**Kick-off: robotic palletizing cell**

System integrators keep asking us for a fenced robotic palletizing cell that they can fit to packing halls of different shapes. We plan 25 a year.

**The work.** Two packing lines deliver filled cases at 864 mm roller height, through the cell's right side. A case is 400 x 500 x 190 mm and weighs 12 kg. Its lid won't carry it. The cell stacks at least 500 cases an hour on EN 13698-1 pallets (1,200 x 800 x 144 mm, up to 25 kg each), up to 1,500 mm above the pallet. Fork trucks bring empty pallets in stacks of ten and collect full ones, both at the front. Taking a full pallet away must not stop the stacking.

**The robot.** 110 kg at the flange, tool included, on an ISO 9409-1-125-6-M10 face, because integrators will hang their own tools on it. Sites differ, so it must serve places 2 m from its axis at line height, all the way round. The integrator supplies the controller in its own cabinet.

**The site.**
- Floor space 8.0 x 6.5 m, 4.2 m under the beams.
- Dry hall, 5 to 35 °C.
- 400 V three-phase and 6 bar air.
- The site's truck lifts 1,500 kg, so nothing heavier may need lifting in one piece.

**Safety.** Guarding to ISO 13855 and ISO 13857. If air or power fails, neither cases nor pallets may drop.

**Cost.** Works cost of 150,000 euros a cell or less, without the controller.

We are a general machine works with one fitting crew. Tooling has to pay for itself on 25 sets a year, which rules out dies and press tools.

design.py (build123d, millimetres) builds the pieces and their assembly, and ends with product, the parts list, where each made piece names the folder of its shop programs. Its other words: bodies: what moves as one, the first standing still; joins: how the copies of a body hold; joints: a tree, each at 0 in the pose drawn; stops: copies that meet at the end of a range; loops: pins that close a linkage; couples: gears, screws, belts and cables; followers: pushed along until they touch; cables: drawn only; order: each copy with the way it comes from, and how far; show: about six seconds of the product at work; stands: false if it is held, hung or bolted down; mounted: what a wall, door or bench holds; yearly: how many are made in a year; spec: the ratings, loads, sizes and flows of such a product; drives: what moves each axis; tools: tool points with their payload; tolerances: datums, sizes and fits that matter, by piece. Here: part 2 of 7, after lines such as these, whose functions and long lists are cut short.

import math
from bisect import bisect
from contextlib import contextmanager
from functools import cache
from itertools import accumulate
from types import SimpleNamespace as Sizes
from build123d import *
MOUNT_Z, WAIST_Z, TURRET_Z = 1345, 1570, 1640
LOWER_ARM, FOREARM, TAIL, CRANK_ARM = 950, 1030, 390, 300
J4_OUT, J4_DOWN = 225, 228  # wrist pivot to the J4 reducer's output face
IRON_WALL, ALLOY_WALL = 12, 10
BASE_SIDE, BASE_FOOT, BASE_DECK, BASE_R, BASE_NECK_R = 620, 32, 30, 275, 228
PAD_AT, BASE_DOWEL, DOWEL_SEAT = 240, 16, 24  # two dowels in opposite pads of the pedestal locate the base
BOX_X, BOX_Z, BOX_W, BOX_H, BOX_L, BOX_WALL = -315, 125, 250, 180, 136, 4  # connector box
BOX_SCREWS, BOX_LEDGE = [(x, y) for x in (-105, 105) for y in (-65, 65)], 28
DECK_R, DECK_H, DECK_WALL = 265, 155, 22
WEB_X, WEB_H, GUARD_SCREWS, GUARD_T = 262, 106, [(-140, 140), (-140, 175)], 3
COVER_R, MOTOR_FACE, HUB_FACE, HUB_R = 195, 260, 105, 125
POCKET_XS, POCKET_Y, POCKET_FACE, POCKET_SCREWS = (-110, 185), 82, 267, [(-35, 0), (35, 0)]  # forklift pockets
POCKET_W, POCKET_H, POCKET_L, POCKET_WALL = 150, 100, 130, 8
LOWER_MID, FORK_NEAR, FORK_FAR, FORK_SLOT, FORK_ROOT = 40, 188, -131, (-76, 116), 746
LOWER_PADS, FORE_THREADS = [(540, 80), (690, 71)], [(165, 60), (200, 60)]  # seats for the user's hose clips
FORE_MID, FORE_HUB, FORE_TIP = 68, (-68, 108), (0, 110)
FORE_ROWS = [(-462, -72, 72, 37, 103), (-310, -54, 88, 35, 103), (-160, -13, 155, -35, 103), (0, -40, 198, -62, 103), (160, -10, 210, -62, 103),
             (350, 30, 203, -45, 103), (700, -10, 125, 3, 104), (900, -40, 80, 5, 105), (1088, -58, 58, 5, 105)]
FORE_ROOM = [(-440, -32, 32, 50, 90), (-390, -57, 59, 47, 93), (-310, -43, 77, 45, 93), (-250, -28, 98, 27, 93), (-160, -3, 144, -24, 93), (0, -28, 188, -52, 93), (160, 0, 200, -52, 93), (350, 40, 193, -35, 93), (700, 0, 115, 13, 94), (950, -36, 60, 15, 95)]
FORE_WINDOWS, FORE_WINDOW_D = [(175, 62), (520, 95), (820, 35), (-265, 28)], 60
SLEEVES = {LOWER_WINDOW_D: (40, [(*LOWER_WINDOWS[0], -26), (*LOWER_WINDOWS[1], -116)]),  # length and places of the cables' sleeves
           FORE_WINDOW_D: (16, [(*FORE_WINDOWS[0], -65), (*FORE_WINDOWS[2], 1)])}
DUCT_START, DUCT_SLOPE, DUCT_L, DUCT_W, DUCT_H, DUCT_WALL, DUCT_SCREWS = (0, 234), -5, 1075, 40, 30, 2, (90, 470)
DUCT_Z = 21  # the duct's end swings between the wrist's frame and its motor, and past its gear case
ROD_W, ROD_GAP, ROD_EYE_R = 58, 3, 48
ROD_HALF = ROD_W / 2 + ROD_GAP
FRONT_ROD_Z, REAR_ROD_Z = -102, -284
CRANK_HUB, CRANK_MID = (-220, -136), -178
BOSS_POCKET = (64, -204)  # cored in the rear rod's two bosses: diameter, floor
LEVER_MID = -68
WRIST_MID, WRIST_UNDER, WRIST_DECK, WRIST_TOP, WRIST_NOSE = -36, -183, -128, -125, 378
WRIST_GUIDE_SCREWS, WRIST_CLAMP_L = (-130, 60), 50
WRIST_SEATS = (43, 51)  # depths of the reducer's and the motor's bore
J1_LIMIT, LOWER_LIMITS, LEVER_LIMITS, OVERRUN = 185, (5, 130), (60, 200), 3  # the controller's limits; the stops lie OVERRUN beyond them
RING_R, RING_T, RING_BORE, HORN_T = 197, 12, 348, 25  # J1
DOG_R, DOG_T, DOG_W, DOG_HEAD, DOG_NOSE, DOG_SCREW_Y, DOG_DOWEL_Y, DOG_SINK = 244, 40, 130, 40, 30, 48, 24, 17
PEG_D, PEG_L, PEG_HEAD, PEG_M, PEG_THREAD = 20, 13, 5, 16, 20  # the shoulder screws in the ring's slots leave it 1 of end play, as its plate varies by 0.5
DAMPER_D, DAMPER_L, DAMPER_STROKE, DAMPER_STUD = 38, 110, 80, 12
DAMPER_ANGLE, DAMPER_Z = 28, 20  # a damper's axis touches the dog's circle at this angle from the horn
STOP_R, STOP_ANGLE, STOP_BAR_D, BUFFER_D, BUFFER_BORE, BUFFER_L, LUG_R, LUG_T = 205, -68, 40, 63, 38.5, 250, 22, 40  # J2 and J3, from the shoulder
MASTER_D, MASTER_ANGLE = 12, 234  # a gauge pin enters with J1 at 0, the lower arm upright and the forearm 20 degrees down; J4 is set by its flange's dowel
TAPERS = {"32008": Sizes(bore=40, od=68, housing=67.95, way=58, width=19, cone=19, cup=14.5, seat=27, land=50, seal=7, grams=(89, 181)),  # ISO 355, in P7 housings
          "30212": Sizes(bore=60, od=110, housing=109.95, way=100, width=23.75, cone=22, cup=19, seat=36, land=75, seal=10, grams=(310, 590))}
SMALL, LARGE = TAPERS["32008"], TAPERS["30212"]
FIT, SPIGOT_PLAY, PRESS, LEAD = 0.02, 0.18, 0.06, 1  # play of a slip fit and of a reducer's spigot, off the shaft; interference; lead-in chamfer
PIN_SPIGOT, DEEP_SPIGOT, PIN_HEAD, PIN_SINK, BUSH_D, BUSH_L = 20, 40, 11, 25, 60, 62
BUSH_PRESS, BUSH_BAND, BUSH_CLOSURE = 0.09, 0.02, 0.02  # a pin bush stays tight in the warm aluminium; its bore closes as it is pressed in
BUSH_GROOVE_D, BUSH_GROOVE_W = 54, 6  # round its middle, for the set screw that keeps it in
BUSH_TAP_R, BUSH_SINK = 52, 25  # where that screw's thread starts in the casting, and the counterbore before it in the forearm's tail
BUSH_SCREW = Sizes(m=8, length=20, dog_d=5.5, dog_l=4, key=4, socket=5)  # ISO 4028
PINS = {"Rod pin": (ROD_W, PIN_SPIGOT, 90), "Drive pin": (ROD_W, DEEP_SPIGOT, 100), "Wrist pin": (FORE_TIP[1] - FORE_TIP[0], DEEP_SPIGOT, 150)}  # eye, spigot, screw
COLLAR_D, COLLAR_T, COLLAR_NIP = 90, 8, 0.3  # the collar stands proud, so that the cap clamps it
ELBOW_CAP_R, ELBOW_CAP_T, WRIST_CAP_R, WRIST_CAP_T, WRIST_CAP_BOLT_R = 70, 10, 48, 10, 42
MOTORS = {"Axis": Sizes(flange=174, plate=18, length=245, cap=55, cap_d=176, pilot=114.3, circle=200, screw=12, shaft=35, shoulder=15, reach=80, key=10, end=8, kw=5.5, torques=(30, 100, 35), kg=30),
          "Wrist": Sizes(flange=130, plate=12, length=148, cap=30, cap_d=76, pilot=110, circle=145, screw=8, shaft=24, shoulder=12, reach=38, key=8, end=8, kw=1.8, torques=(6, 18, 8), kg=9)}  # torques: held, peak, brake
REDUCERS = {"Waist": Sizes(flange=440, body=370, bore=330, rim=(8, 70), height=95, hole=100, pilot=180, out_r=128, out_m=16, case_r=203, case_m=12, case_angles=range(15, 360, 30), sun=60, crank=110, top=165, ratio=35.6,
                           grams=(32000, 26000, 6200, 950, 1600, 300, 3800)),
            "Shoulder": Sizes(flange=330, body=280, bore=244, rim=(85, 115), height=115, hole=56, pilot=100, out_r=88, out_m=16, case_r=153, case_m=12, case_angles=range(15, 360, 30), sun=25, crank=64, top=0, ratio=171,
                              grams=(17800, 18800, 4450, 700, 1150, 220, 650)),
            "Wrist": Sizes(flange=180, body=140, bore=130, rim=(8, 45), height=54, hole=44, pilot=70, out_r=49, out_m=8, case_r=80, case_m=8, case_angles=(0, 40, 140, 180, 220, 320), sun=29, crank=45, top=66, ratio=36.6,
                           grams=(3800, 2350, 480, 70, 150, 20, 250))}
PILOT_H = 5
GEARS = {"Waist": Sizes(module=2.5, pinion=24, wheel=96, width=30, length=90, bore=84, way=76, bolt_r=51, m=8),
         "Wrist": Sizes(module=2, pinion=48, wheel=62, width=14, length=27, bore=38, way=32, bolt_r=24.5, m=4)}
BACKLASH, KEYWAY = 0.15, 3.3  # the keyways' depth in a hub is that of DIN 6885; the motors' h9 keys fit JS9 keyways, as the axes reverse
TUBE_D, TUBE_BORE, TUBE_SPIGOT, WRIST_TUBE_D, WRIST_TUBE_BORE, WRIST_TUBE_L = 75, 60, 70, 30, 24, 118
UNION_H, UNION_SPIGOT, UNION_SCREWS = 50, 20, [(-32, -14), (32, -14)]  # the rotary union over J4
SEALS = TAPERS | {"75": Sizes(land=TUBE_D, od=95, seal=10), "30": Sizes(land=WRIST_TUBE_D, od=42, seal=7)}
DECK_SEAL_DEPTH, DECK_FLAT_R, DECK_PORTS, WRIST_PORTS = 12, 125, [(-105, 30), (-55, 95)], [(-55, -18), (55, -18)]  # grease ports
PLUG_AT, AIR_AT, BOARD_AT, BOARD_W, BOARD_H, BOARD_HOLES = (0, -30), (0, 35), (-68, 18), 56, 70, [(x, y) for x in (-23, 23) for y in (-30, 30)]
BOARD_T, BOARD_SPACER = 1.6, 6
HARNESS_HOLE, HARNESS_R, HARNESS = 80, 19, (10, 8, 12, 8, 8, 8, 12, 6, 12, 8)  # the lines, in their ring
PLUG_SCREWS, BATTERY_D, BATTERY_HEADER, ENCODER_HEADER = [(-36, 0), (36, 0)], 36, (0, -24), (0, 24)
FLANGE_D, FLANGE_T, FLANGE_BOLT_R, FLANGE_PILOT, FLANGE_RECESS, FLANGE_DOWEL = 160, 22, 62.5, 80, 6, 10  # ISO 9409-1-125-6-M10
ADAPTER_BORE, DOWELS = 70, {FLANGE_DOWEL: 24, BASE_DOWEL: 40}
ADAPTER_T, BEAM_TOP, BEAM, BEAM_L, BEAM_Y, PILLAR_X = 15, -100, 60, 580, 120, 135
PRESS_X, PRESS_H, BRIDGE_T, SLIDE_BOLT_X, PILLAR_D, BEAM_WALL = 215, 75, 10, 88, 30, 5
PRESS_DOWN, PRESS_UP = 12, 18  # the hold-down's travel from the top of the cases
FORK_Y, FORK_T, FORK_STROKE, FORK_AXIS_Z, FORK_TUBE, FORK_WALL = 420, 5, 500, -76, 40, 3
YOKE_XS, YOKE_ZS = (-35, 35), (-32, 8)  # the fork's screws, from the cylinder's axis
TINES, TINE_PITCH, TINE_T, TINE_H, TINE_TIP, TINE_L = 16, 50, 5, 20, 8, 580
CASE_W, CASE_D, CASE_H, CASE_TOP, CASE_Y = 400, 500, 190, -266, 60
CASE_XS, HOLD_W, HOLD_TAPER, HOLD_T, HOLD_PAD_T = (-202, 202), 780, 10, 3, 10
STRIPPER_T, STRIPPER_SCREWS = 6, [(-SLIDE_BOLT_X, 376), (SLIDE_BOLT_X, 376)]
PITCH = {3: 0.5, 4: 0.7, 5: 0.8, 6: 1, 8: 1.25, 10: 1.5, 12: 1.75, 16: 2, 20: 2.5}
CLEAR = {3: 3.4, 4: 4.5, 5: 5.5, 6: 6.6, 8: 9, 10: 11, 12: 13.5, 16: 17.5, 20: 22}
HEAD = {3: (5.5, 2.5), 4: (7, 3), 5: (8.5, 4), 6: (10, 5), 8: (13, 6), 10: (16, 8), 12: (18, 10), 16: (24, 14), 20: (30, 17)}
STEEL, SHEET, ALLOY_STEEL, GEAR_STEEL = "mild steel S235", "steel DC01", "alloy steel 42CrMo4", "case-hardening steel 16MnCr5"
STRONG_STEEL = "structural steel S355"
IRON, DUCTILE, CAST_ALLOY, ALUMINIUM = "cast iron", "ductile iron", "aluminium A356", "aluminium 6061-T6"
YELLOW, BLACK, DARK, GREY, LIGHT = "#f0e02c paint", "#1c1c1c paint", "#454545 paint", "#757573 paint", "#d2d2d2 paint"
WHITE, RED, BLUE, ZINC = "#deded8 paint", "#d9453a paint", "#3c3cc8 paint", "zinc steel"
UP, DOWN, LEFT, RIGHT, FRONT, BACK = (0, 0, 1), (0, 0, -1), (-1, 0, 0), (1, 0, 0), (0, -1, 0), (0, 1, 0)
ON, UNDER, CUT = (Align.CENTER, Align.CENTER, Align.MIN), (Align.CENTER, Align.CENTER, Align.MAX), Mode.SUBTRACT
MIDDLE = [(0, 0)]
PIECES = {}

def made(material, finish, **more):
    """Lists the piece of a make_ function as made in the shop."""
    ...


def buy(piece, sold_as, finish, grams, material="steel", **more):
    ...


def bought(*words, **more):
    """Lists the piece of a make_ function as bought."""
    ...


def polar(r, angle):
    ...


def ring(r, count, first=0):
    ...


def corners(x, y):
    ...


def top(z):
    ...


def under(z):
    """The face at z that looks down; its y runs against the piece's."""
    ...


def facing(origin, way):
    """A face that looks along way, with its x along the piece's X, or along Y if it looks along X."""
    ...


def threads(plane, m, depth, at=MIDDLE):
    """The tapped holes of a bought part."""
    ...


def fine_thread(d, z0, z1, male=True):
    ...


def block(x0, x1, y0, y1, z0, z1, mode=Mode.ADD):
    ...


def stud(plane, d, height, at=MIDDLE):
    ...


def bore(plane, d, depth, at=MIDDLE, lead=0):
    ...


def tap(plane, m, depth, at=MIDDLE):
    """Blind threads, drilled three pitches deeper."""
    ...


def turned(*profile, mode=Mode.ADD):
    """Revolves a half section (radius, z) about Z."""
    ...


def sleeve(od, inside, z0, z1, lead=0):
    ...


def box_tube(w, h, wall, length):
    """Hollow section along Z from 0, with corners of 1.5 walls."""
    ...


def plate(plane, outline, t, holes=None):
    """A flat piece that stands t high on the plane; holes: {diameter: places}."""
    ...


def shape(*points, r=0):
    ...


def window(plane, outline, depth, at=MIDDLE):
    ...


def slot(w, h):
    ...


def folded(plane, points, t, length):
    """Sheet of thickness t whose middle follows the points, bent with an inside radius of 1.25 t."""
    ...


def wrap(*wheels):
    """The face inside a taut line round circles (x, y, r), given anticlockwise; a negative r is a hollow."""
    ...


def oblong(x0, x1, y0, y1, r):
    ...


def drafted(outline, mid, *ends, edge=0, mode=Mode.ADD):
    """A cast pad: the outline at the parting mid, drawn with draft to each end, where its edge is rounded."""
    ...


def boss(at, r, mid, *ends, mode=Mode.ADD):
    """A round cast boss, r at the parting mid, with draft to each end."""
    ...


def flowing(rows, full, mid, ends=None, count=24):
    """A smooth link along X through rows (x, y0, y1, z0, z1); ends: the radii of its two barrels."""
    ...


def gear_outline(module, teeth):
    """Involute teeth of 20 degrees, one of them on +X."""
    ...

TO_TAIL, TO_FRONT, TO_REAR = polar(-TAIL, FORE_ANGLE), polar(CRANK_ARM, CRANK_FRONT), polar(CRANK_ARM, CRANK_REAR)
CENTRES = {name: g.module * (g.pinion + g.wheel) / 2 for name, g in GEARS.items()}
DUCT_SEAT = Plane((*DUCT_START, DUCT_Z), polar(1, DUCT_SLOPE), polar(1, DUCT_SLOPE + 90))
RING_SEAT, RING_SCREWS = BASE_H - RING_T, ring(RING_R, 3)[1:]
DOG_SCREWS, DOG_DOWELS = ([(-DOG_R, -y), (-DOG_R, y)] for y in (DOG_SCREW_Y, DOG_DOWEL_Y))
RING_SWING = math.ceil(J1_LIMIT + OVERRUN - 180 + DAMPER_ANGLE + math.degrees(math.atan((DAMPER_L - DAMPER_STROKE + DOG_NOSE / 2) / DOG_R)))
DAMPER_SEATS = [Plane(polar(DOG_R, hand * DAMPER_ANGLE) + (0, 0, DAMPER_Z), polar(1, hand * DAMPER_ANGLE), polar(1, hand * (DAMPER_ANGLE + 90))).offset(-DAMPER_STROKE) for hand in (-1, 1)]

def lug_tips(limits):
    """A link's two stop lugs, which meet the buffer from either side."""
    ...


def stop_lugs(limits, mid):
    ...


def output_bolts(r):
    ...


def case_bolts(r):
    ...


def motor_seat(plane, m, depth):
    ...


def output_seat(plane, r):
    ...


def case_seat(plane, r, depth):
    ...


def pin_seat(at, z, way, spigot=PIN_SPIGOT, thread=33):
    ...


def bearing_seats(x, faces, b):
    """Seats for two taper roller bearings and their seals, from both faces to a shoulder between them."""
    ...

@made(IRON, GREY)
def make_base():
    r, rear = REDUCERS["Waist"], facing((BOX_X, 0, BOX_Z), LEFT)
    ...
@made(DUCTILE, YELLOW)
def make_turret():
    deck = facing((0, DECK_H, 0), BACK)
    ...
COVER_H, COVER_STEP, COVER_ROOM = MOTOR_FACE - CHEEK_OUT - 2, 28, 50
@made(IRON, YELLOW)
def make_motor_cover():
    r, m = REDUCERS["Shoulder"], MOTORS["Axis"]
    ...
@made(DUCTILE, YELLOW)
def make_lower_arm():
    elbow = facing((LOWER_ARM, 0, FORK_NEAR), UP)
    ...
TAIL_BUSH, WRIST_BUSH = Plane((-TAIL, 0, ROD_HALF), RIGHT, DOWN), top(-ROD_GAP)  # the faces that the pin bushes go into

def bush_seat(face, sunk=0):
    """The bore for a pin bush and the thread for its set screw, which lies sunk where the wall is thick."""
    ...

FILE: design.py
@cache
def forearm_casting(stock=0):
    with BuildPart() as pads:  # for the duct
        for x in DUCT_SCREWS:
            drafted(oblong(x - 18, x + 18, -45, 20, 6), FORE_MID, DUCT_Z - 18, FORE_MID + 10)
        split(bisect_by=Plane.XZ)
    with BuildPart() as arm:
        add(flowing(FORE_ROWS, 7, FORE_MID, (72, 58), 64))
        boss((0, 0), 84, FORE_MID, FORE_HUB[0] - stock, FORE_HUB[1] + stock)
        boss((FOREARM, 0), 51, FORE_MID, FORE_TIP[0] - stock, FORE_TIP[1] + stock)
        boss((-TAIL, 0), 48, FORE_MID, ROD_HALF - stock)
        drafted(wrap((235, 25, 14), (305, 3, 14), (340, 36, 14)), FORE_MID, FORE_MID - 45, FORE_MID + 15, edge=5)  # stop lug
        add(pads.part.moved(Pos(*DUCT_START) * Rot(0, 0, DUCT_SLOPE)))
    return arm.part


@cache
def forearm_core():
    with BuildPart() as room:
        add(flowing(FORE_ROOM, 6, FORE_MID, count=32))
        boss((0, 0), 80, FORE_MID, FORE_HUB[0], FORE_HUB[1], mode=CUT)
        block(-TAIL - 80, -TAIL + 46, -100, 100, ROD_HALF, FORE_HUB[1], CUT)
        stud(under(FORE_MID), FORE_WINDOW_D, 180, [(x, -y) for x, y in FORE_WINDOWS])
        bore(DUCT_SEAT, 30, 36, [(x, 0) for x in DUCT_SCREWS])
    return room.part


@made(CAST_ALLOY, YELLOW)
def make_forearm():
    with BuildPart() as arm:
        add(forearm_casting())
        add(forearm_core(), mode=CUT)
        bearing_seats(0, FORE_HUB, LARGE)
        bearing_seats(FOREARM, FORE_TIP, SMALL)
        bush_seat(TAIL_BUSH, BUSH_SINK)
        bore(top(FORE_HUB[1]), 8, 2 * ALLOY_WALL, FORE_THREADS)
        tap(facing((FOREARM, 0, FORE_TIP[1]), UP), 4, 12, ring(WRIST_CAP_BOLT_R, 3))
        tap(DUCT_SEAT, 8, 18, [(x, 0) for x in DUCT_SCREWS])
    return arm.part


def lever_casting(stock=0):
    with BuildPart() as lever:
        drafted(wrap((0, 0, HUB_R - 5), (235, -352, -300), (TAIL, 0, 50), (235, 352, -300)), LEVER_MID, LEVER_MID - 22, LEVER_MID + 20, edge=10)
        boss((0, 0), HUB_R - 14, LEVER_MID, -HUB_FACE - stock)
        boss((TAIL, 0), 40, LEVER_MID, LEVER_MID - 40, -ROD_HALF + stock)
        stop_lugs(LEVER_LIMITS, LEVER_MID)
        drafted(wrap((150, 0, 42), (305, 0, 26)), LEVER_MID + 22, LEVER_MID + 2, edge=8, mode=CUT)
    return lever.part


@made(DUCTILE, YELLOW)
def make_lever():
    with BuildPart() as lever:
        add(lever_casting())
        output_seat(under(-HUB_FACE), REDUCERS["Shoulder"])
        pin_seat(Vector(TAIL, 0), -ROD_HALF, UP, DEEP_SPIGOT, 23)
        bore(top(LEVER_MID + LUG_T / 2), MASTER_D, LUG_T, lug_tips(LEVER_LIMITS)[1:])
    return lever.part


def crank_casting(stock=0):
    with BuildPart() as crank:
        drafted(wrap((0, 0, 70), (TO_FRONT.X, TO_FRONT.Y, 36), (-25, 400, -290), (TO_REAR.X, TO_REAR.Y, 44)), CRANK_MID, CRANK_MID - 14, CRANK_MID + 14, edge=7)
        boss((0, 0), 78, CRANK_MID, CRANK_HUB[0] - stock, CRANK_HUB[1] + stock)
        boss(TO_FRONT, 42, CRANK_MID, CRANK_MID - 22, FRONT_ROD_Z - ROD_HALF + stock)
        boss(TO_REAR, 54, CRANK_MID, REAR_ROD_Z + ROD_HALF - stock, CRANK_MID + 20)
    return crank.part


@made(DUCTILE, YELLOW)
def make_crank():
    with BuildPart() as crank:
        add(crank_casting())
        bore(top(BOSS_POCKET[1] + 60), BOSS_POCKET[0], 60, [(TO_REAR.X, TO_REAR.Y)])
        bearing_seats(0, CRANK_HUB, LARGE)
        pin_seat(TO_FRONT, FRONT_ROD_Z - ROD_HALF, UP)
        pin_seat(TO_REAR, REAR_ROD_Z + ROD_HALF, DOWN)
    return crank.part


def rod_casting(length, stock=0):
    waist = 12 if length == FOREARM else 15  # the front rod passes the elbow at the end of J3's range
    half = [(38, 27, 22), (130, 20, 19), (260, waist, 17)]  # along, half depth, half width: the shank flares to its eyes
    rows = [(x, -h, h, -w, w) for x, h, w in half + [(length - x, h, w) for x, h, w in half[::-1]]]
    with BuildPart() as rod:
        add(flowing(rows, 3, 0, count=14))
        for x in (0, length):
            boss((x, 0), ROD_EYE_R, 0, -ROD_W / 2 - stock, ROD_W / 2 + stock)
    return rod.part


def rod(length):
    with BuildPart() as link:
        add(rod_casting(length))
        for x in (0, length):
            bearing_seats(x, (-ROD_W / 2, ROD_W / 2), SMALL)
    return link.part


@made(DUCTILE, YELLOW)
def make_rear_rod():
    return rod(LOWER_ARM)


@made(DUCTILE, YELLOW)
def make_front_rod():
    return rod(FOREARM)


def wrist_casting(stock=0):
    near, far = -ROD_GAP, FRONT_ROD_Z + ROD_HALF
    outline = wrap((0, 0, 50), (35, -85, 30), (135, WRIST_UNDER + 36, 30), (WRIST_NOSE - 13, -140, 16), (WRIST_NOSE - 13, 70, 16), (292, 118, -30),
                   (TO_FRONT.X, TO_FRONT.Y, 50), (110, 125, -62))
    window = wrap((92, -22, 14), (160, WRIST_TOP + 12, 16), (275, WRIST_TOP + 12, 16), (275, 10, 16), (215, 92, 20), (175, 12, -20))
    with BuildPart() as frame:
        drafted(outline, WRIST_MID, far + 5, near - 5, edge=8)
        for opening in (window, wrap((98, 18, 7), (148, 18, 7), (148, 42, 7))):
            drafted(opening, far, WRIST_MID, mode=CUT)
            drafted(opening, 2 * WRIST_MID - far, WRIST_MID, mode=CUT)
    with BuildPart() as wrist:
        add(frame.part)
        with BuildSketch(facing((J4_OUT, WRIST_UNDER - stock, 0), BACK)):  # gear case
            add(wrap((0, 0, 98), (-48, -CENTRES["Wrist"] - 48, 22), (48, -CENTRES["Wrist"] - 48, 22)))
        extrude(amount=WRIST_DECK - WRIST_UNDER + stock)
        with BuildSketch(facing((J4_OUT, WRIST_DECK, CENTRES["Wrist"]), BACK)):  # motor pad
            RectangleRounded(132, 132, 18)
        extrude(amount=WRIST_TOP - WRIST_DECK + stock)
        boss((0, 0), 46, WRIST_MID, far, near + stock)
        boss(TO_FRONT, 40, WRIST_MID, far - stock, near)
    return wrist.part


@made(CAST_ALLOY, YELLOW)
def make_wrist():
    with BuildPart() as wrist:
        add(wrist_casting())
        block(WRIST_NOSE, WRIST_NOSE + 10, WRIST_UNDER, 100, -80, 0, CUT)
        bush_seat(WRIST_BUSH)
        pin_seat(TO_FRONT, FRONT_ROD_Z + ROD_HALF, DOWN)
        case_seat(facing((J4_OUT, WRIST_UNDER, 0), FRONT), REDUCERS["Wrist"], WRIST_SEATS[0])
        bore(facing((J4_OUT, WRIST_UNDER, 0), FRONT), GEARS["Wrist"].way, WRIST_TOP - WRIST_UNDER)
        bore(facing((J4_OUT, WRIST_UNDER, 0), FRONT), SEALS["30"].od, WRIST_SEATS[0] + SEALS["30"].seal)
        bore(facing((J4_OUT, WRIST_DECK, 0), BACK), 6, 20, WRIST_PORTS)
        bore(facing((J4_OUT, WRIST_DECK, 0), BACK), 5, 20, UNION_SCREWS)
        motor_seat(facing((J4_OUT, WRIST_TOP, CENTRES["Wrist"]), BACK), MOTORS["Wrist"], WRIST_SEATS[1])
        tap(facing((WRIST_NOSE, 0, WRIST_MID), RIGHT), 8, 18, [(y, 0) for y in WRIST_GUIDE_SCREWS])
    return wrist.part


# ======== Arm: pivots

def pin(width, spigot, screw):
    """A pin for an eye of that width; its screw clamps both inner rings and the spacers against the seat."""
    r, head, land = (SMALL.bore - FIT) / 2, width + ROD_GAP - SMALL.seat + SMALL.width, SMALL.land / 2
    with BuildPart() as part:
        turned((0, -spigot), (r - LEAD, -spigot), (r, LEAD - spigot), (r, head), (land - 0.5, head), (land, head + 0.5),
               (land, head + PIN_HEAD - LEAD), (land - LEAD, head + PIN_HEAD), (0, head + PIN_HEAD))
        bore(top(head + PIN_HEAD), CLEAR[16], PIN_SINK + screw)
        bore(top(head + PIN_HEAD), 26, PIN_SINK)
    return part.part


@made(ALLOY_STEEL, "blackened steel")
def make_rod_pin():
    return pin(*PINS["Rod pin"])


@made(ALLOY_STEEL, "blackened steel")
def make_drive_pin():
    return pin(*PINS["Drive pin"])


@made(ALLOY_STEEL, "blackened steel")
def make_wrist_pin():
    return pin(*PINS["Wrist pin"])


@made(ALLOY_STEEL, "blackened steel")
def make_pin_bush():  # in forearm and wrist it takes the pin's seat and thread, and spreads its moment over the aluminium
    with BuildPart() as bush:
        sleeve(BUSH_D + BUSH_PRESS, 16, -BUSH_L, 0, LEAD)
        bore(top(0), SMALL.bore + BUSH_CLOSURE, DEEP_SPIGOT + 2, lead=LEAD)
        root, near, far = BUSH_GROOVE_D / 2, (BUSH_GROOVE_W - BUSH_L) / 2, (-BUSH_GROOVE_W - BUSH_L) / 2
        turned((root, far), (BUSH_D, far), (BUSH_D, near), (root, near), mode=CUT)
    return bush.part


@bought(f"ISO 4028 set screw with dog point M{BUSH_SCREW.m} x {BUSH_SCREW.length}, 45H", "blackened steel", 6,
        threads=[{"male": True, "d": BUSH_SCREW.m, "pitch": PITCH[BUSH_SCREW.m], "from": [0, 0, 0], "to": [0, 0, BUSH_SCREW.dog_l - BUSH_SCREW.length]}])
def make_bush_screw():  # its dog stands in the pin bush's groove
    s = BUSH_SCREW
    r, dog, shoulder = s.m / 2, s.dog_d / 2, s.dog_l - s.length
    with BuildPart() as screw:
        turned((0, -s.length), (dog, -s.length), (dog, shoulder), (r, shoulder + r - dog), (r, 0), (0, 0))
        with BuildSketch():
            RegularPolygon(s.key / 2, 6, major_radius=False)
        extrude(amount=-s.socket, mode=CUT)
    return screw.part


@made(ALLOY_STEEL, "blackened steel")
def make_pin_spacer():
    with BuildPart() as spacer:
        sleeve(SMALL.land, SMALL.bore + 0.1, 0, ROD_GAP + SMALL.seat - SMALL.width, 0.5)
    return spacer.part


def preload_spacer(b, faces):
    """Between the inner rings of a pair, in lengths graded by 0.02 for their preload. Its collar keeps it on the axis until the pin is in."""
    length = faces[1] - faces[0] - 2 * (b.seat - b.width + b.cone)
    r, land, collar, free = b.bore / 2 + 0.05, b.land / 2, b.way / 2 - 0.25, max(1 + b.width - b.cone, length / 2 - 12)
    with BuildPart() as spacer:
        turned((r, LEAD), (r + LEAD, 0), (land, 0), (land, free), (collar, free), (collar, length - free), (land, length - free), (land, length), (r + LEAD, length), (r, length - LEAD))
    return spacer.part


@made(ALLOY_STEEL, "blackened steel")
def make_rod_eye_spacer():
    return preload_spacer(SMALL, (0, ROD_W))


@made(ALLOY_STEEL, "blackened steel")
def make_wrist_eye_spacer():
    return preload_spacer(SMALL, FORE_TIP)


@made(ALLOY_STEEL, "blackened steel")
def make_forearm_spacer():
    return preload_spacer(LARGE, FORE_HUB)


@made(ALLOY_STEEL, "blackened steel")
def make_crank_spacer():
    return preload_spacer(LARGE, CRANK_HUB)


RING_BACK = LARGE.seat - LARGE.width  # from a hub's face to the back of its inner ring


@made(ALLOY_STEEL, "blackened steel")
def make_elbow_shaft():
    r, land, end, neck = (LARGE.bore - FIT) / 2, (LARGE.land - FIT) / 2, CRANK_HUB[0] + RING_BACK + 0.75, FORK_NEAR - COLLAR_T
    with BuildPart() as shaft:
        turned((0, end), (r - LEAD, end), (r, end + LEAD), (r, FORE_HUB[1] - RING_BACK), (land - LEAD, FORE_HUB[1] - RING_BACK), (land, FORE_HUB[1] - RING_BACK + LEAD),
               (land, neck), (COLLAR_D / 2, neck), (COLLAR_D / 2, FORK_NEAR + COLLAR_NIP), (0, FORK_NEAR + COLLAR_NIP))
        tap(under(end), 20, 34)
    return shaft.part


@made(ALLOY_STEEL, "blackened steel")
def make_elbow_sleeve():
    with BuildPart() as part:
        sleeve(LARGE.land - FIT, LARGE.bore, CRANK_HUB[1] - RING_BACK, FORE_HUB[0] + RING_BACK, LEAD)
    return part.part


@made(ALLOY_STEEL, "blackened steel")
def make_elbow_washer():
    with BuildPart() as washer:
        sleeve(LARGE.land, CLEAR[20], CRANK_HUB[0] - 2, CRANK_HUB[0] + RING_BACK, LEAD)
    return washer.part


@made(STEEL, DARK)
def make_elbow_cap():
    with BuildPart() as cap:
        with BuildSketch():
            Circle(ELBOW_CAP_R)
            with Locations(*ring(ELBOW_CAP_R, 4, 45)):
                Circle(11)
        extrude(amount=ELBOW_CAP_T)
        bore(top(ELBOW_CAP_T), CLEAR[6], ELBOW_CAP_T, ring(ELBOW_CAP_R, 4, 45))
    return cap.part


@made(ALUMINIUM, DARK)
def make_wrist_cap():
    with BuildPart() as cap:
        sleeve(2 * WRIST_CAP_R, 0, 0, WRIST_CAP_T, LEAD)
        bore(under(0), SMALL.od - 4, 5)
        bore(top(WRIST_CAP_T), CLEAR[4], WRIST_CAP_T, ring(WRIST_CAP_BOLT_R, 3))
    return cap.part


def raceway(b):
    return (b.bore + 2 * b.od) / 6 - 1, b.od / 2 - 2


@cache
def make_outer_ring(size):
    b = TAPERS[size]
    low, high = raceway(b)
    with BuildPart() as part:
        turned((low + 0.04, 0), (b.od / 2, 0), (b.od / 2, b.cup), (high + 0.04, b.cup))
    return part.part


@cache
def make_inner_ring(size):  # its rollers are one cone
    b = TAPERS[size]
    (low, high), start = raceway(b), b.width - b.cone
    with BuildPart() as part:
        turned((b.bore / 2, start), (low + (high - low) * start / b.cup, start), (high, b.cup), (b.land / 2 + 3, b.cup + 2), (b.land / 2 + 3, b.width), (b.bore / 2, b.width))
    return part.part


@cache
def make_shaft_seal(size):
    b = SEALS[size]
    with BuildPart() as seal:
        turned((b.od / 2, 0), (b.od / 2, -b.seal), (b.od / 2 - 2, -b.seal), (b.od / 2 - 2, -2), (b.land / 2 + 3, -2), (b.land / 2 + 3, -b.seal + 1),
               (b.land / 2, -b.seal + 1), (b.land / 2, -b.seal + 3), (b.land / 2 + 1, 0))
    return seal.part


for size, b in TAPERS.items():
    for half, grams in zip(("Outer", "Inner"), b.grams):
        buy(f"{half} ring {size}", f"ISO 355 taper roller bearing {size}, d {b.bore}, D {b.od}, T {b.width}, B {b.cone}", "ground steel", grams, "bearing steel 100Cr6")
for size, b in SEALS.items():
    buy(f"Shaft seal {size}", f"rotary shaft seal {b.land} x {b.od} x {b.seal}, type A, nbr", "black rubber", b.od / 3, "rubber NBR")


# ======== Arm: servo motors, with the flange on z = 0 and the shaft toward -z

@cache
def make_motor_frame(size):
    m = MOTORS[size]
    r = m.flange / 2
    with BuildPart() as frame:
        plate(top(0), oblong(-r, r, -r, r, 12), m.plate, {CLEAR[m.screw]: ring(m.circle / 2, 4, 45)})
        stud(top(-4), m.pilot - 2 * FIT, 4)
        with BuildSketch(top(m.plate)):
            RegularPolygon(r - 1, 8, major_radius=False, rotation=22.5)
        extrude(amount=m.length - m.plate)
        for z in (0.42, 0.85):  # keyed sockets: power with brake, and encoder
            stud(facing((0, 2 - r, z * m.length), FRONT), 0.27 * m.length, r - 15 if size == "Axis" else 16)
        bore(top(m.length), m.shaft + 7, m.length + 4)
        for d, z0, z1 in ((2 * m.shaft, 0.04, 0.11), (0.86 * m.flange, 0.14, 0.66), (2 * m.shaft, 0.68, 0.75), (0.7 * m.flange, 0.78, 0.95)):
            bore(top(z1 * m.length), d, (z1 - z0) * m.length)
    return frame.part


@cache
def make_motor_stator(size):
    m = MOTORS[size]
    with BuildPart() as stator:
        sleeve(0.86 * m.flange, m.flange / 2 + 1.5, 0.22 * m.length, 0.58 * m.length)
        sleeve(0.78 * m.flange, 0.56 * m.flange, 0.15 * m.length, 0.65 * m.length, 4)  # end windings
    return stator.part


@cache
def make_motor_rotor(size):
    m = MOTORS[size]
    with BuildPart() as rotor:
        sleeve(m.shaft - FIT, 0, -m.reach, m.length + 8, 0.5)
        sleeve(m.shaft + 5, 0, -m.shoulder, 0.77 * m.length)
        sleeve(m.flange / 2, 0, 0.22 * m.length, 0.58 * m.length)  # magnets
        sleeve(0.6 * m.flange, 0, 0.8 * m.length, 0.83 * m.length - 0.3)  # brake disc
        block(0, m.shaft / 2 + 3, FIT - m.key / 2, m.key / 2 - FIT, 2 - m.reach, -m.shoulder - 2)
        tap(under(-m.reach), m.end, 3 * m.end)
    return rotor.part

@cache
def make_motor_bearing(size):
    m = MOTORS[size]
    with BuildPart() as bearing:
        sleeve(2 * m.shaft, m.shaft + 5.06, 0, 0.07 * m.length, 0.5)
    return bearing.part


@cache
def make_motor_brake(size):
    m = MOTORS[size]
    with BuildPart() as brake:
        sleeve(0.7 * m.flange, m.shaft + 7, 0.83 * m.length, 0.95 * m.length)
    return brake.part


@cache
def make_motor_encoder(size):
    m = MOTORS[size]
    with BuildPart() as encoder:
        sleeve(0.42 * m.flange, 0, m.length, m.length + 0.55 * m.cap)
        bore(under(m.length), m.shaft + 1, 9)
    return encoder.part


@cache
def make_motor_cap(size):
    m = MOTORS[size]
    with BuildPart() as cap:
        with BuildSketch(top(m.length)) as rim:
            RegularPolygon(m.cap_d / 2, 8, major_radius=False, rotation=22.5)
            fillet(rim.vertices(), m.cap_d / 8)
        extrude(amount=0.8 * m.cap)
        chamfer(cap.edges().group_by(Axis.Z)[-1], 4)
        sleeve(0.45 * m.cap_d, 0, m.length, m.length + m.cap, 2)
        bore(under(m.length), m.cap_d - 10, 0.8 * m.cap - 4)
    return cap.part


for size, m in MOTORS.items():
    sold_as = "AC servo motor 400 V {} kW, to 4000 rpm, {} N m held, {} N m peak, with 24 V brake of {} N m, safety-rated absolute encoder and shaft seal".format(m.kw, *m.torques)
    for part, share, finish, material in (("frame", 0.26, BLACK, "aluminium"), ("stator", 0.38, "copper", "steel"), ("rotor", 0.22, "steel", "steel"), ("bearing", 0.01, "steel", "steel"),
                                          ("brake", 0.09, "blackened steel", "steel"), ("encoder", 0.015, "green plastic", "PBT"), ("cap", 0.015, "#d8484a plastic", "PBT")):
        buy(f"{size} motor {part}", f"{sold_as}, flange {m.flange}", finish, 1000 * m.kg * share, material)
    PIECES[f"{size} motor rotor"]["threads"] = threads(under(-m.reach), m.end, 3 * m.end)


def keyed_bore(m, z, depth):
    bore(top(z), m.shaft, depth)
    block(0, m.shaft / 2 + KEYWAY, -m.key / 2, m.key / 2, z - depth, z, CUT)


def pinion(g, m):
    with BuildPart() as gear:
        extrude(gear_outline(g.module, g.pinion), g.length, UP)
        keyed_bore(m, g.length, g.length)
    return gear.part


def centre_gear(g):
    with BuildPart() as gear:
        extrude(gear_outline(g.module, g.wheel), g.width, UP)
        bore(top(g.width), g.bore, g.width)
        bore(top(g.width), CLEAR[g.m], g.width, ring(g.bolt_r, 6))
        if g.width > 2.5 * g.m + 4:
            bore(top(g.width), HEAD[g.m][0] + 1, g.m + 2, ring(g.bolt_r, 6))
    return gear.part


@made(GEAR_STEEL, "steel")
def make_waist_pinion():
    return pinion(GEARS["Waist"], MOTORS["Axis"])


@made(GEAR_STEEL, "steel")
def make_wrist_pinion():
    return pinion(GEARS["Wrist"], MOTORS["Wrist"])


@made(GEAR_STEEL, "steel")
def make_waist_gear():
    return centre_gear(GEARS["Waist"])


@made(GEAR_STEEL, "steel")
def make_wrist_gear():
    return centre_gear(GEARS["Wrist"])


@made(STEEL, "blackened steel")
def make_pinion_washer():
    with BuildPart() as washer:
        sleeve(46, 8.4, 0, 3)
    return washer.part


# ======== Arm: cycloidal reducers, with the output face on z = 0

RING_PINS = 30


@cache
def make_reducer_case(size):
    r = REDUCERS[size]
    with BuildPart() as case:
        sleeve(r.body - SPIGOT_PLAY, r.bore, 8, r.height, LEAD)
        sleeve(r.flange - SPIGOT_PLAY, r.bore, *r.rim, LEAD)
        stud(top(0.42 * r.height), 0.03 * r.bore, 0.32 * r.height, ring(r.bore / 2, RING_PINS, 3))
        bore(top(r.rim[1]), CLEAR[r.case_m], r.rim[1] - r.rim[0], case_bolts(r))
        if r.top:
            bore(under(r.rim[0]), HEAD[r.case_m][0] + 1.5, 12, case_bolts(r))
    return case.part


@cache
def make_reducer_carrier(size):
    r = REDUCERS[size]
    with BuildPart() as carrier:
        sleeve(0.88 * r.bore, 0, 0, 0.4 * r.height)
        stud(top(0.4 * r.height), 1.6 * r.out_m, 0.36 * r.height, output_bolts(r))
        sleeve(0.88 * r.bore, 0, 0.76 * r.height, r.height)
        sleeve(r.pilot - SPIGOT_PLAY, 0, -PILOT_H, 2, LEAD)
        bore(top(r.height), r.hole, r.height + PILOT_H)
        bore(top(0.92 * r.height + 0.05), r.hole + 8.1, 0.1 * r.height + 0.1)
        bore(top(r.height), 0.1 * r.bore, 0.7 * r.height, ring(r.crank, 3))
        if r.top:
            tap(under(0), r.out_m, 1.75 * r.out_m, output_bolts(r))
        else:
            bore(top(r.height), CLEAR[r.out_m], r.height, output_bolts(r))
    return carrier.part


@cache
def make_reducer_disc(size):
    r = REDUCERS[size]
    with BuildPart() as disc:
        with BuildSketch():
            Circle(0.483 * r.bore)
            Circle(r.hole / 2 + 2, mode=CUT)
            for d, places in ((0.04 * r.bore, ring(0.488 * r.bore, RING_PINS - 1, 3)), (1.6 * r.out_m + 3, output_bolts(r)), (0.1 * r.bore, ring(r.crank, 3))):
                with Locations(*places):
                    Circle(d / 2, mode=CUT)
        extrude(amount=0.15 * r.height)
    return disc.part


@cache
def make_reducer_crankshaft(size):
    r = REDUCERS[size]
    with BuildPart() as crank:
        sleeve(0.1 * r.bore, 0, 0.3 * r.height, r.height + 2)
        sleeve(2 * (r.crank - r.sun) - 1, 0, r.height + 2, 1.1 * r.height + 2)
    return crank.part


@cache
def make_reducer_bearing(size):
    r = REDUCERS[size]
    with BuildPart() as bearing:
        sleeve(r.bore, 0.88 * r.bore + 0.1, 0, 0.13 * r.height)
    return bearing.part


@cache
def make_reducer_seal(size):
    r = REDUCERS[size]
    with BuildPart() as seal:
        sleeve(r.bore, 0.88 * r.bore + 0.1, 8, 0.24 * r.height)
    return seal.part


INPUT_END = MOTOR_FACE - HUB_FACE - MOTORS["Axis"].reach - 10


@cache
def make_reducer_input(size):
    r, m = REDUCERS[size], MOTORS["Axis"]
    with BuildPart() as gear:
        if r.top:  # hollow, with a seat for the centre gear
            g = GEARS[size]
            sleeve(r.hole - 0.1, g.way, 0.76 * r.height, r.height + 1)
            sleeve(r.hole + 8, g.way, 0.82 * r.height, 0.92 * r.height)  # its bearing
            sleeve(2 * r.sun, g.way, r.height + 0.1, r.top)
            sleeve(g.bore - 2 * FIT, g.way, r.top - 1, r.top + PILOT_H)
            bore(top(r.top), g.m, 2.25 * g.m, ring(g.bolt_r, 6))
        else:  # keyed on the motor's shaft
            mouth = MOTOR_FACE - HUB_FACE - m.shoulder
            sleeve(2 * r.sun, CLEAR[m.end], INPUT_END, mouth, LEAD)
            keyed_bore(m, mouth, m.reach - m.shoulder + 1)
    return gear.part


for size, r in REDUCERS.items():
    finishes = {"case": BLACK, "carrier": "blackened steel", "disc": "ground steel", "crankshaft": "steel", "bearing": "ground steel", "seal": "black rubber", "input": "steel"}
    for (part, finish), grams in zip(finishes.items(), r.grams):
        buy(f"{size} reducer {part}", f"two-stage cycloidal reducer {r.flange} mm, ratio {r.ratio}, with main bearings and seals", finish, grams)
    if r.top:
        PIECES[f"{size} reducer carrier"]["threads"] = threads(under(0), r.out_m, 1.75 * r.out_m, output_bolts(r))
        PIECES[f"{size} reducer input"]["threads"] = threads(top(r.top), GEARS[size].m, 2.25 * GEARS[size].m, ring(GEARS[size].bolt_r, 6))


# ======== Arm: cable ways and fittings

@made(STEEL, "blackened steel")
def make_cable_tube():  # it keeps the cables off the J1 gears, and the grease in
    r, end = TUBE_SPIGOT / 2 - 2 * FIT, TURRET_Z + DECK_H + 5 - WAIST_Z
    with BuildPart() as tube:
        turned((TUBE_BORE / 2, 6 - BASE_DECK), (TUBE_BORE / 2 + 2, -BASE_DECK), (r - LEAD, -BASE_DECK), (r, LEAD - BASE_DECK), (r, -PILOT_H - 2), (TUBE_D / 2, -PILOT_H - 2),
               (TUBE_D / 2, end - LEAD), (TUBE_D / 2 - LEAD, end), (TUBE_BORE / 2 + 2, end), (TUBE_BORE / 2, end - 6))
    return tube.part


@made(STEEL, "blackened steel")
def make_wrist_tube():  # the same in J4
    with BuildPart() as tube:
        sleeve(WRIST_TUBE_D, WRIST_TUBE_BORE, 0, WRIST_TUBE_L, LEAD)
    return tube.part


ROTARY_UNION = "rotary union with slip ring, one air way 10 bar and 6 poles 24 V 5 A"


@bought(ROTARY_UNION, BLACK, 260, "aluminium")
def make_union_body():
    with BuildPart() as body:
        plate(top(0), wrap((*UNION_SCREWS[0], 8), (*UNION_SCREWS[1], 8), (0, 0, 21)), 5, {CLEAR[5]: UNION_SCREWS})
        sleeve(48, 0, 0, UNION_H, LEAD)
        bore(under(0), WRIST_TUBE_D + 0.1, 40)
        bore(under(10), 36.1, 10.1)
    return body.part


@bought(ROTARY_UNION, "steel", 220)
def make_union_rotor():
    with BuildPart() as rotor:
        sleeve(WRIST_TUBE_BORE - 0.1, 0, -UNION_SPIGOT, 4, 0.5)
        sleeve(WRIST_TUBE_D, 0, 3, 39)
        sleeve(36, 0, 10.05, 20.05)
    return rotor.part


@cache
def make_cable_sleeve(d):
    with BuildPart() as part:
        sleeve(d + 2, d - 8, 0, SLEEVES[d][0], 2)
    return part.part


for d, (length, _) in SLEEVES.items():
    buy(f"Cable sleeve {d}", f"rubber sleeve grommet for a {d} mm hole, {length} long", "black rubber", d * length / 50, "rubber EPDM")


@made(STEEL, GREY)
def make_forklift_pocket():
    with BuildPart() as pocket:
        box_tube(POCKET_W, POCKET_H, POCKET_WALL, POCKET_L)
        places = [(y, x) for x, y in POCKET_SCREWS]
        bore(facing((-POCKET_W / 2, 0, POCKET_L / 2), LEFT), CLEAR[16], POCKET_WALL, places)
        bore(facing((POCKET_W / 2, 0, POCKET_L / 2), RIGHT), 25, POCKET_WALL, places)
    return pocket.part


@made(ALUMINIUM, DARK)
def make_cable_duct():
    with BuildPart() as duct:
        box_tube(DUCT_H, DUCT_W, DUCT_WALL, DUCT_L)
        for z in DUCT_SCREWS:
            bore(facing((-DUCT_H / 2, 0, z), LEFT), CLEAR[8], DUCT_WALL)
            bore(facing((DUCT_H / 2, 0, z), RIGHT), 14, DUCT_WALL)
    return duct.part


@bought("hose clamp block 50 x 55", "black plastic", 90, "PA6")
def make_hose_clamp():
    with BuildPart() as clamp:
        plate(top(0), oblong(-10, 45, -22, 22, 8), WRIST_CLAMP_L, {CLEAR[8]: MIDDLE})
        bore(facing((25, 22, 28), BACK), 22, 44)
    return clamp.part


@made(STEEL, DARK)
def make_hose_plate():
    with BuildPart() as part:
        plate(top(0), oblong(-160, 150, -45, 45, 10), 5, {CLEAR[8]: [(x, 0) for x in WRIST_GUIDE_SCREWS]})
    return part.part


@bought(f"polyurethane buffer tube {BUFFER_D} x {BUFFER_BORE} x {BUFFER_L}, 90 Shore A", "black rubber", 560, "rubber")
def make_buffer():  # stretched over the stop bar
    with BuildPart() as buffer:
        sleeve(BUFFER_D, BUFFER_BORE, -BUFFER_L / 2, BUFFER_L / 2)
    return buffer.part


@made(ALLOY_STEEL, "blackened steel")
def make_stop_bar():  # it lies in both cheeks, shut in by the rims of the motor covers
    with BuildPart() as bar:
        sleeve(STOP_BAR_D - 0.1, 0, COVER_H + 0.2 - MOTOR_FACE, MOTOR_FACE - COVER_H - 0.2, LEAD)
    return bar.part


RING_RIM = REDUCERS["Waist"].flange / 2


def horn_corners(out):
    """The ends of the horn's two faces, from the line of the ring's rim to out beyond the dampers' axes."""
    one, two = ([tuple(seat.from_local_coords((x, 0, 0)))[:2] for x in (RING_RIM - DOG_R, out)] for seat in DAMPER_SEATS)
    return one + two[::-1]


@made(STRONG_STEEL, "blackened steel")
def make_stop_ring():  # the dog drags it to the end of its slots, so that J1 has more than a full turn
    start, end = (tuple(polar(RING_RIM - 1, hand * DAMPER_ANGLE))[:2] for hand in (-1, 1))
    with BuildPart() as part:
        with BuildSketch():
            Circle(RING_RIM)
            add(shape(start, *horn_corners(DAMPER_D / 2 + 9), end))
            Circle(RING_BORE / 2, mode=CUT)
            for x, y in RING_SCREWS:
                middle = math.degrees(math.atan2(y, x))
                SlotArc(Edge.make_three_point_arc(*[polar(RING_R, middle + k * RING_SWING) for k in (-1, 0, 1)]), PEG_D + 0.4, mode=CUT)
        extrude(amount=RING_T)
    return part.part


@made(STRONG_STEEL, "blackened steel")
def make_stop_horn():  # it backs both dampers
    with BuildPart() as horn:
        plate(top(RING_T), shape(*horn_corners(DAMPER_D / 2 + 1)), HORN_T)
        for seat in DAMPER_SEATS:
            tap(seat, 8, DAMPER_STUD + 2)
    return horn.part


@bought(f"one-shot crash damper {DAMPER_D} x {DAMPER_L}, 55 kN over {DAMPER_STROKE} mm, with polyurethane cap and stud M8", "blackened steel", 300,
        threads=[{"male": True, "d": 8, "pitch": PITCH[8], "from": [0, 0, 0], "to": [0, 0, -DAMPER_STUD]}])
def make_crash_damper():  # it crumples and takes the 4.4 kJ of the loaded arm at full reach and speed, and is then replaced
    r = DAMPER_D / 2
    with BuildPart() as damper:
        turned((0, -DAMPER_STUD), (4, -DAMPER_STUD), (4, 0), (r, 0), (r, DAMPER_L - 6), (7, DAMPER_L), (0, DAMPER_L))
    return damper.part


@bought(f"low-head shoulder screw {PEG_D} x {PEG_L}, M{PEG_M}, 12.9", "blackened steel", 90, threads=[{"male": True, "d": PEG_M, "pitch": PITCH[PEG_M], "from": [0, 0, 0], "to": [0, 0, -PEG_THREAD]}])
def make_shoulder_screw():
    with BuildPart() as screw:
        sleeve(PEG_M, 0, -PEG_THREAD, PEG_L, 0.5)
        sleeve(PEG_D, 0, 0, PEG_L)
        sleeve(PEG_D + 10, 0, PEG_L, PEG_L + PEG_HEAD, 0.3)
        with BuildSketch(top(PEG_L + PEG_HEAD)):
            RegularPolygon(5, 6, major_radius=False)
        extrude(amount=-6, mode=CUT)
    return screw.part


DOG_H = TURRET_Z - MOUNT_Z - RING_SEAT - 2


@made(STRONG_STEEL, "blackened steel")
def make_stop_dog():  # two dowels take the blow, and the screws only its leverage
    with BuildPart() as dog:
        for w, h in ((DOG_W, DOG_HEAD), (DOG_NOSE, DOG_H)):
            block(-DOG_R - DOG_T / 2, DOG_T / 2 - DOG_R, -w / 2, w / 2, 0, h)
        bore(top(DOG_H), CLEAR[MASTER_D], DOG_H, [(-DOG_R, 0)])
        bore(top(DOG_HEAD), CLEAR[16], DOG_HEAD, DOG_SCREWS)
        bore(top(DOG_HEAD), HEAD[16][0] + 1, DOG_SINK, DOG_SCREWS)
        bore(under(0), BASE_DOWEL, DOWELS[BASE_DOWEL] - DOWEL_SEAT + 2, DOG_DOWELS)
    return dog.part


@made(STEEL, DARK)
def make_plug_guard():  # beside the J1 motor's plugs
    with BuildPart() as guard:
        plate(top(0), shape((-160, 125), (-120, 125), (-120, 460), (-235, 460), (-235, 250), (-160, 205), r=8), GUARD_T, {CLEAR[6]: GUARD_SCREWS})
        window(top(GUARD_T), shape((-35, -22), (35, -38), (35, 38), (-35, 22), r=6), GUARD_T, [(-185, 305), (-185, 405)])
    return guard.part


@bought("straight grease nipple M6", ZINC, 4, threads=[{"male": True, "d": 6, "pitch": 1, "from": [0, 0, 0], "to": [0, 0, -6]}])
def make_grease_nipple():
    with BuildPart() as nipple:
        turned((0, -6), (3, -6), (3, 3), (2, 5), (2, 7), (3.2, 8.5), (1.5, 11), (0, 11))
        with BuildSketch():
            RegularPolygon(3.5, 6, major_radius=False)
        extrude(amount=3)
    return nipple.part


@bought("split multi-cable grommet and cord grip for an 80 mm hole", "black rubber", 110, "rubber EPDM")
def make_harness_grip():
    with BuildPart() as grip:
        sleeve(HARNESS_HOLE + 2, 0, 0, 20, 2)
        for d, place in zip(HARNESS, ring(HARNESS_R, len(HARNESS))):
            bore(top(20), d + 0.2, 20, [place])
    return grip.part


@made(STEEL, GREY)
def make_connector_box():
    with BuildPart() as box:
        box_tube(BOX_W, BOX_H, BOX_WALL, BOX_L)
        bore(facing((0, BOX_H / 2, 58), BACK), BATTERY_D + 1, BOX_WALL)
    return box.part


@made(STEEL, GREY)
def make_connector_panel():
    with BuildPart() as panel:
        plate(top(0), oblong(-BOX_W / 2, BOX_W / 2, -BOX_H / 2, BOX_H / 2, 6), BOX_WALL,
              {CLEAR[8]: BOX_SCREWS, 51: [PLUG_AT], 10.5: [AIR_AT], 4: [(PLUG_AT[0] + x, PLUG_AT[1] + y) for x, y in PLUG_SCREWS], 3: [(BOARD_AT[0] + x, BOARD_AT[1] + y) for x, y in BOARD_HOLES]})
    return panel.part


@bought("keyed heavy-duty panel socket, 24 poles 400 V 35 A and 36 signal poles", "aluminium", 400, "aluminium", threads=fine_thread(44, 36, 14, False))
def make_robot_socket():
    with BuildPart() as socket:
        plate(top(0), oblong(-42, 42, -30, 30, 5), 6, {CLEAR[4]: PLUG_SCREWS})
        plate(top(6), oblong(-29, 29, -28, 28, 6), 30)
        stud(top(-16), 50, 16)
        bore(top(36), 44, 22)
    return socket.part


@bought("keyed heavy-duty plug with screwed coupling and gland, 24 poles 400 V 35 A and 36 signal poles", DARK, 520, "aluminium", threads=fine_thread(44, 36, 17))
def make_robot_plug():
    with BuildPart() as plug:
        turned((0, 17), (22, 17), (22, 36), (28, 36), (26, 75), (14, 90), (14, 100), (19, 100), (19, 192), (0, 192))
    return plug.part


@bought("push-in bulkhead air fitting M10, tube 8", "nickel", 20, "brass", threads=[{"male": True, "d": 10, "pitch": 1.5, "from": [0, 0, 0], "to": [0, 0, -10]}])
def make_air_fitting():
    with BuildPart() as fitting:
        turned((3, -10), (5, -10), (5, 0), (8, 0), (8, 24), (3, 24))
    return fitting.part


@bought("panel battery case with 6 V lithium pack", "black plastic", 110, "PA6", threads=fine_thread(BATTERY_D, 0, -50))
def make_battery_case():
    with BuildPart() as case:
        turned((0, -50), (BATTERY_D / 2, -50), (BATTERY_D / 2, 0), (22, 0), (22, 5), (16, 8), (16, 26), (21, 28), (21, 50), (0, 50))
    return case.part


@made("FR4", "green plastic")
def make_battery_board():
    with BuildPart() as board:
        plate(top(0), shape((-BOARD_W / 2, -BOARD_H / 2), (BOARD_W / 2, -BOARD_H / 2), (BOARD_W / 2, BOARD_H / 2), (-BOARD_W / 2, BOARD_H / 2)), BOARD_T, {3.2: BOARD_HOLES})
    return board.part


@bought(f"spacer sleeve 8.4 x 14 x {BOX_L}", ZINC, 105)
def make_box_spacer():
    with BuildPart() as spacer:
        sleeve(14, 8.4, 0, BOX_L)
    return spacer.part


@bought("spacer sleeve 3.2 x 6 x 6", "white plastic", 1, "PA6")
def make_board_spacer():
    with BuildPart() as spacer:
        sleeve(6, 3.2, 0, BOARD_SPACER)
    return spacer.part


# ======== Gripper

DOWEL_AT, FLANGE_BOLTS = ring(FLANGE_BOLT_R, 1), ring(FLANGE_BOLT_R, 6, 30)
ADAPTER_Z = -FLANGE_T - ADAPTER_T
PILLAR_L = ADAPTER_Z - BEAM_TOP
TINE_TOP, FORK_TOP = CASE_TOP - CASE_H, FORK_AXIS_Z + 30
TINE_XS = [(k - (TINES - 1) / 2) * TINE_PITCH for k in range(TINES)]
PRESS_SCREWS, PRESS_FOOT_SCREWS = [(-23, -23), (23, 23)], [(0, -22), (0, 22)]


@made(ALLOY_STEEL, "blackened steel")
def make_tool_flange():
    r = REDUCERS["Wrist"]
    with BuildPart() as flange:
        sleeve(FLANGE_D, WRIST_TUBE_D + 0.1, -FLANGE_T, 0, LEAD)
        bore(top(0), r.pilot, PILOT_H + 2, lead=LEAD)
        bore(under(-FLANGE_T), FLANGE_PILOT, FLANGE_RECESS, lead=LEAD)
        bore(top(0), CLEAR[r.out_m], FLANGE_T, output_bolts(r))
        bore(under(-FLANGE_T), 14, 8, output_bolts(r))
        bore(top(0), 10, FLANGE_T, FLANGE_BOLTS)
        bore(top(0), FLANGE_DOWEL, FLANGE_T, DOWEL_AT)
    return flange.part


VALVE_AT, VALVE_SCREWS, LINE_WAY = (0, -125), [(-42, 0), (42, 0)], (96, -80)


@made(ALUMINIUM, "aluminium")
def make_adapter_plate():
    with BuildPart() as part:
        plate(top(0), oblong(-165, 165, -145, 145, 15), ADAPTER_T,
              {ADAPTER_BORE: MIDDLE, CLEAR[10]: FLANGE_BOLTS + corners(PILLAR_X, BEAM_Y), FLANGE_DOWEL: DOWEL_AT, 30: [LINE_WAY, (-LINE_WAY[0], LINE_WAY[1])],
               5: [(x, VALVE_AT[1]) for x, _ in VALVE_SCREWS]})
    return part.part


@made(ALUMINIUM, "aluminium")
def make_centring_ring():
    spigot, seat, high = FLANGE_PILOT / 2 - FIT, (ADAPTER_BORE + PRESS) / 2, FLANGE_RECESS - 0.5
    with BuildPart() as part:
        turned((28, -12), (seat - LEAD, -12), (seat, LEAD - 12), (seat, 0), (spigot, 0), (spigot, high - LEAD), (spigot - LEAD, high), (28, high))
    return part.part


@bought(f"ribbed end cap for square tube {BEAM} x {BEAM_WALL}", "grey plastic", 22, "LDPE")
def make_beam_cap():
    inside = (BEAM + PRESS) / 2 - BEAM_WALL
    with BuildPart() as cap:
        plate(top(0), oblong(-BEAM / 2, BEAM / 2, -BEAM / 2, BEAM / 2, 1.5 * BEAM_WALL), 5)
        plate(top(-15), oblong(-inside, inside, -inside, inside, 3), 15)
        window(under(-15), oblong(2 - inside, inside - 2, 2 - inside, inside - 2, 2), 17)
    return cap.part


@made(ALUMINIUM, "aluminium")
def make_gripper_pillar():
    with BuildPart() as pillar:
        sleeve(PILLAR_D, 0, 0, PILLAR_L, 0.5)
        for end in (under(0), top(PILLAR_L)):
            tap(end, 10, 23)
    return pillar.part


@made(ALUMINIUM, "aluminium")
def make_gripper_beam():
    upper, lower = facing((0, BEAM / 2, BEAM_L / 2), BACK), facing((0, -BEAM / 2, BEAM_L / 2), FRONT)
    with BuildPart() as beam:
        box_tube(BEAM, BEAM, BEAM_WALL, BEAM_L)
        for m, x in ((10, PILLAR_X), (8, SLIDE_BOLT_X), (6, PRESS_X)):
            bore(upper, CLEAR[m], BEAM_WALL, [(0, -x), (0, x)])
            bore(lower, HEAD[m][0] + 1, BEAM_WALL, [(0, -x), (0, x)])  # the screws' heads pass
    return beam.part


@made(ALUMINIUM, "aluminium")
def make_cylinder_bridge():
    with BuildPart() as bridge:
        plate(top(0), oblong(-50, 50, -150, 150, 10), BRIDGE_T, {6: [(0, -BEAM_Y), (0, BEAM_Y), *PRESS_SCREWS]})
        window(top(BRIDGE_T), slot(24, 64), BRIDGE_T)
    return bridge.part


PRESS_CYLINDER = f"compact air cylinder 50 x {PRESS_DOWN + PRESS_UP}, through rod with foot, two reed switches"  # regulated to 1.5 bar
FORK_CYLINDER = f"guided air cylinder 32 x {FORK_STROKE}, with ball bushes, a 15 J hydraulic shock absorber and a reed switch at each end"
SLIDE_THREADS = corners(SLIDE_BOLT_X, BEAM_Y) + [(x, -y) for x, y in STRIPPER_SCREWS]
YOKE_SCREWS = [(x, -z) for x in YOKE_XS for z in YOKE_ZS]
PRESS_FOOT = CASE_TOP + HOLD_T + HOLD_PAD_T - BEAM_TOP - BRIDGE_T


@bought(PRESS_CYLINDER, "aluminium", 600, "aluminium")
def make_press_cylinder():
    with BuildPart() as barrel_:
        plate(top(0), oblong(-32, 32, -32, 32, 6), PRESS_H, {16.1: MIDDLE, CLEAR[6]: PRESS_SCREWS})
        bore(top(PRESS_H), 11, 5, PRESS_SCREWS)
        bore(top(40 + PRESS_UP), 50.1, 10 + PRESS_DOWN + PRESS_UP)
    return barrel_.part


@bought(PRESS_CYLINDER, "chrome", 480)
def make_press_piston():
    with BuildPart() as piston:
        plate(top(PRESS_FOOT), slot(20, 60), 7, {CLEAR[5]: PRESS_FOOT_SCREWS})
        sleeve(16, 0, PRESS_FOOT + 7, 100)
        sleeve(50, 0, 30, 40)
    return piston.part


@made("aluminium 5052-H32", RED)
def make_hold_down():
    half, line = HOLD_W / 2, [(-185, 68), (-160, HOLD_T / 2), (310, HOLD_T / 2), (335, 68)]
    with BuildPart() as pan:
        folded(Plane.YZ.offset(HOLD_TAPER - half), line, HOLD_T, HOLD_W - 2 * HOLD_TAPER)
        for tip, root in (line[:2], line[:1:-1]):  # the flanges widen toward their edges
            flange = Plane((0, *tip), RIGHT, Vector(RIGHT).cross(Vector(0, *root) - Vector(0, *tip)))
            plate(flange.offset(-HOLD_T / 2), shape((-half, 0), (half, 0), (half - HOLD_TAPER, 60), (HOLD_TAPER - half, 60)), HOLD_T)
    return pan.part


@made("aluminium 5052-H32", RED)
def make_hold_down_pad():
    with BuildPart() as pad:
        plate(top(0), oblong(-15, 15, -120, 270, 8), HOLD_PAD_T, {5: PRESS_FOOT_SCREWS})
    return pad.part


@bought(FORK_CYLINDER, "aluminium", 5200, "aluminium", threads=threads(under(-24), 8, 18, SLIDE_THREADS))
def make_fork_cylinder():
    nose = facing((0, FORK_Y - 30, 0), BACK)
    with BuildPart() as body:
        block(-22, 22, -235, FORK_Y - 30, -22, 22)
        for y0, y1 in ((-BEAM_Y - 30, -BEAM_Y + 30), (BEAM_Y - 30, FORK_Y - 30)):
            block(-100, 100, y0, y1, -24, 23)
        bore(nose, 25.1, 640, [(-65, 0), (65, 0)])
        bore(nose, 12.1, 200)
        bore(facing((0, FORK_STROKE - 205, 0), BACK), 32.1, FORK_STROKE + 20)
        bore(under(-24), 8, 18, SLIDE_THREADS)
    return body.part


@bought(FORK_CYLINDER, "chrome", 5600, threads=threads(facing((0, FORK_Y, 0), BACK), 10, 20, YOKE_SCREWS))
def make_fork_piston():
    tail = facing((0, -225, 0), BACK)
    with BuildPart() as piston:
        block(-100, 100, FORK_Y - 20, FORK_Y, -45, 23)
        stud(tail, 25, FORK_Y + 210, [(-65, 0), (65, 0)])
        stud(tail, 12, FORK_Y + 210)
        stud(tail, 32, 20)
        bore(facing((0, FORK_Y, 0), BACK), 10, 20, YOKE_SCREWS)
    return piston.part


@made(STEEL, LIGHT)
def make_stripper():  # it holds the cases back while the fork withdraws
    y, high, low = CASE_Y + CASE_D / 2 + 4, BEAM_TOP - STRIPPER_T / 2, CASE_TOP - CASE_H + 60
    with BuildPart() as stripper:
        folded(Plane.YZ.offset(-100), [(394, high), (y + 32, high), (y + 32, CASE_TOP - 5), (y, CASE_TOP - 45), (y, low)], STRIPPER_T, 200)
        block(-300, 300, y - STRIPPER_T / 2, y + STRIPPER_T / 2, low, low + 60)
        bore(top(BEAM_TOP), CLEAR[8], STRIPPER_T, STRIPPER_SCREWS)
    return stripper.part


FORK_HALF = TINE_XS[-1] + 15

@made(STEEL, LIGHT)
def make_fork_back():  # its notches space the tines for welding
    low, bar, stem = TINE_TOP - TINE_H, TINE_TOP + FORK_TUBE - 8, YOKE_XS[1] + FORK_TUBE / 2 + 6
    half = [(FORK_HALF, low), (FORK_HALF, bar), (stem + 60, bar), (stem, bar + 60), (stem, FORK_TOP)]
    with BuildPart() as back:
        plate(top(0), shape(*half, *[(-x, z) for x, z in half[::-1]], r=6), FORK_T, {CLEAR[10]: [(x, FORK_AXIS_Z + z) for x in YOKE_XS for z in YOKE_ZS]})
        window(top(FORK_T), Face.make_rect(TINE_T + 0.3, TINE_H + 0.3), FORK_T, [(x, TINE_TOP - TINE_H / 2) for x in TINE_XS])
    return back.part


@made(STEEL, LIGHT)
def make_fork_bar():
    return cut_tube(FORK_TUBE, FORK_TUBE, FORK_WALL, 2 * FORK_HALF)


@made(STEEL, LIGHT)
def make_fork_upright():
    foot = TINE_TOP + FORK_TUBE
    with BuildPart() as upright:
        box_tube(FORK_TUBE, FORK_TUBE, FORK_WALL, FORK_TOP - foot)
        for z in YOKE_ZS:
            bore(facing((0, -FORK_TUBE / 2, FORK_AXIS_Z + z - foot), FRONT), CLEAR[10], FORK_WALL)
            bore(facing((0, FORK_TUBE / 2, FORK_AXIS_Z + z - foot), BACK), HEAD[10][0] + 1, FORK_WALL)  # the screw's head passes
    return upright.part


@made(STRONG_STEEL, LIGHT)
def make_tine():  # a blade on edge, which passes 7.5 from the pick table's rollers
    heel = FORK_T + FORK_TUBE - 5
    with BuildPart() as tine:
        plate(Plane.YZ.offset(-TINE_T / 2), shape((heel, 0), (15 - TINE_L, 0), (-TINE_L, -3), (-TINE_L, -TINE_TIP), (-TINE_L / 2, -TINE_H), (heel, -TINE_H)), TINE_T)
    return tine.part
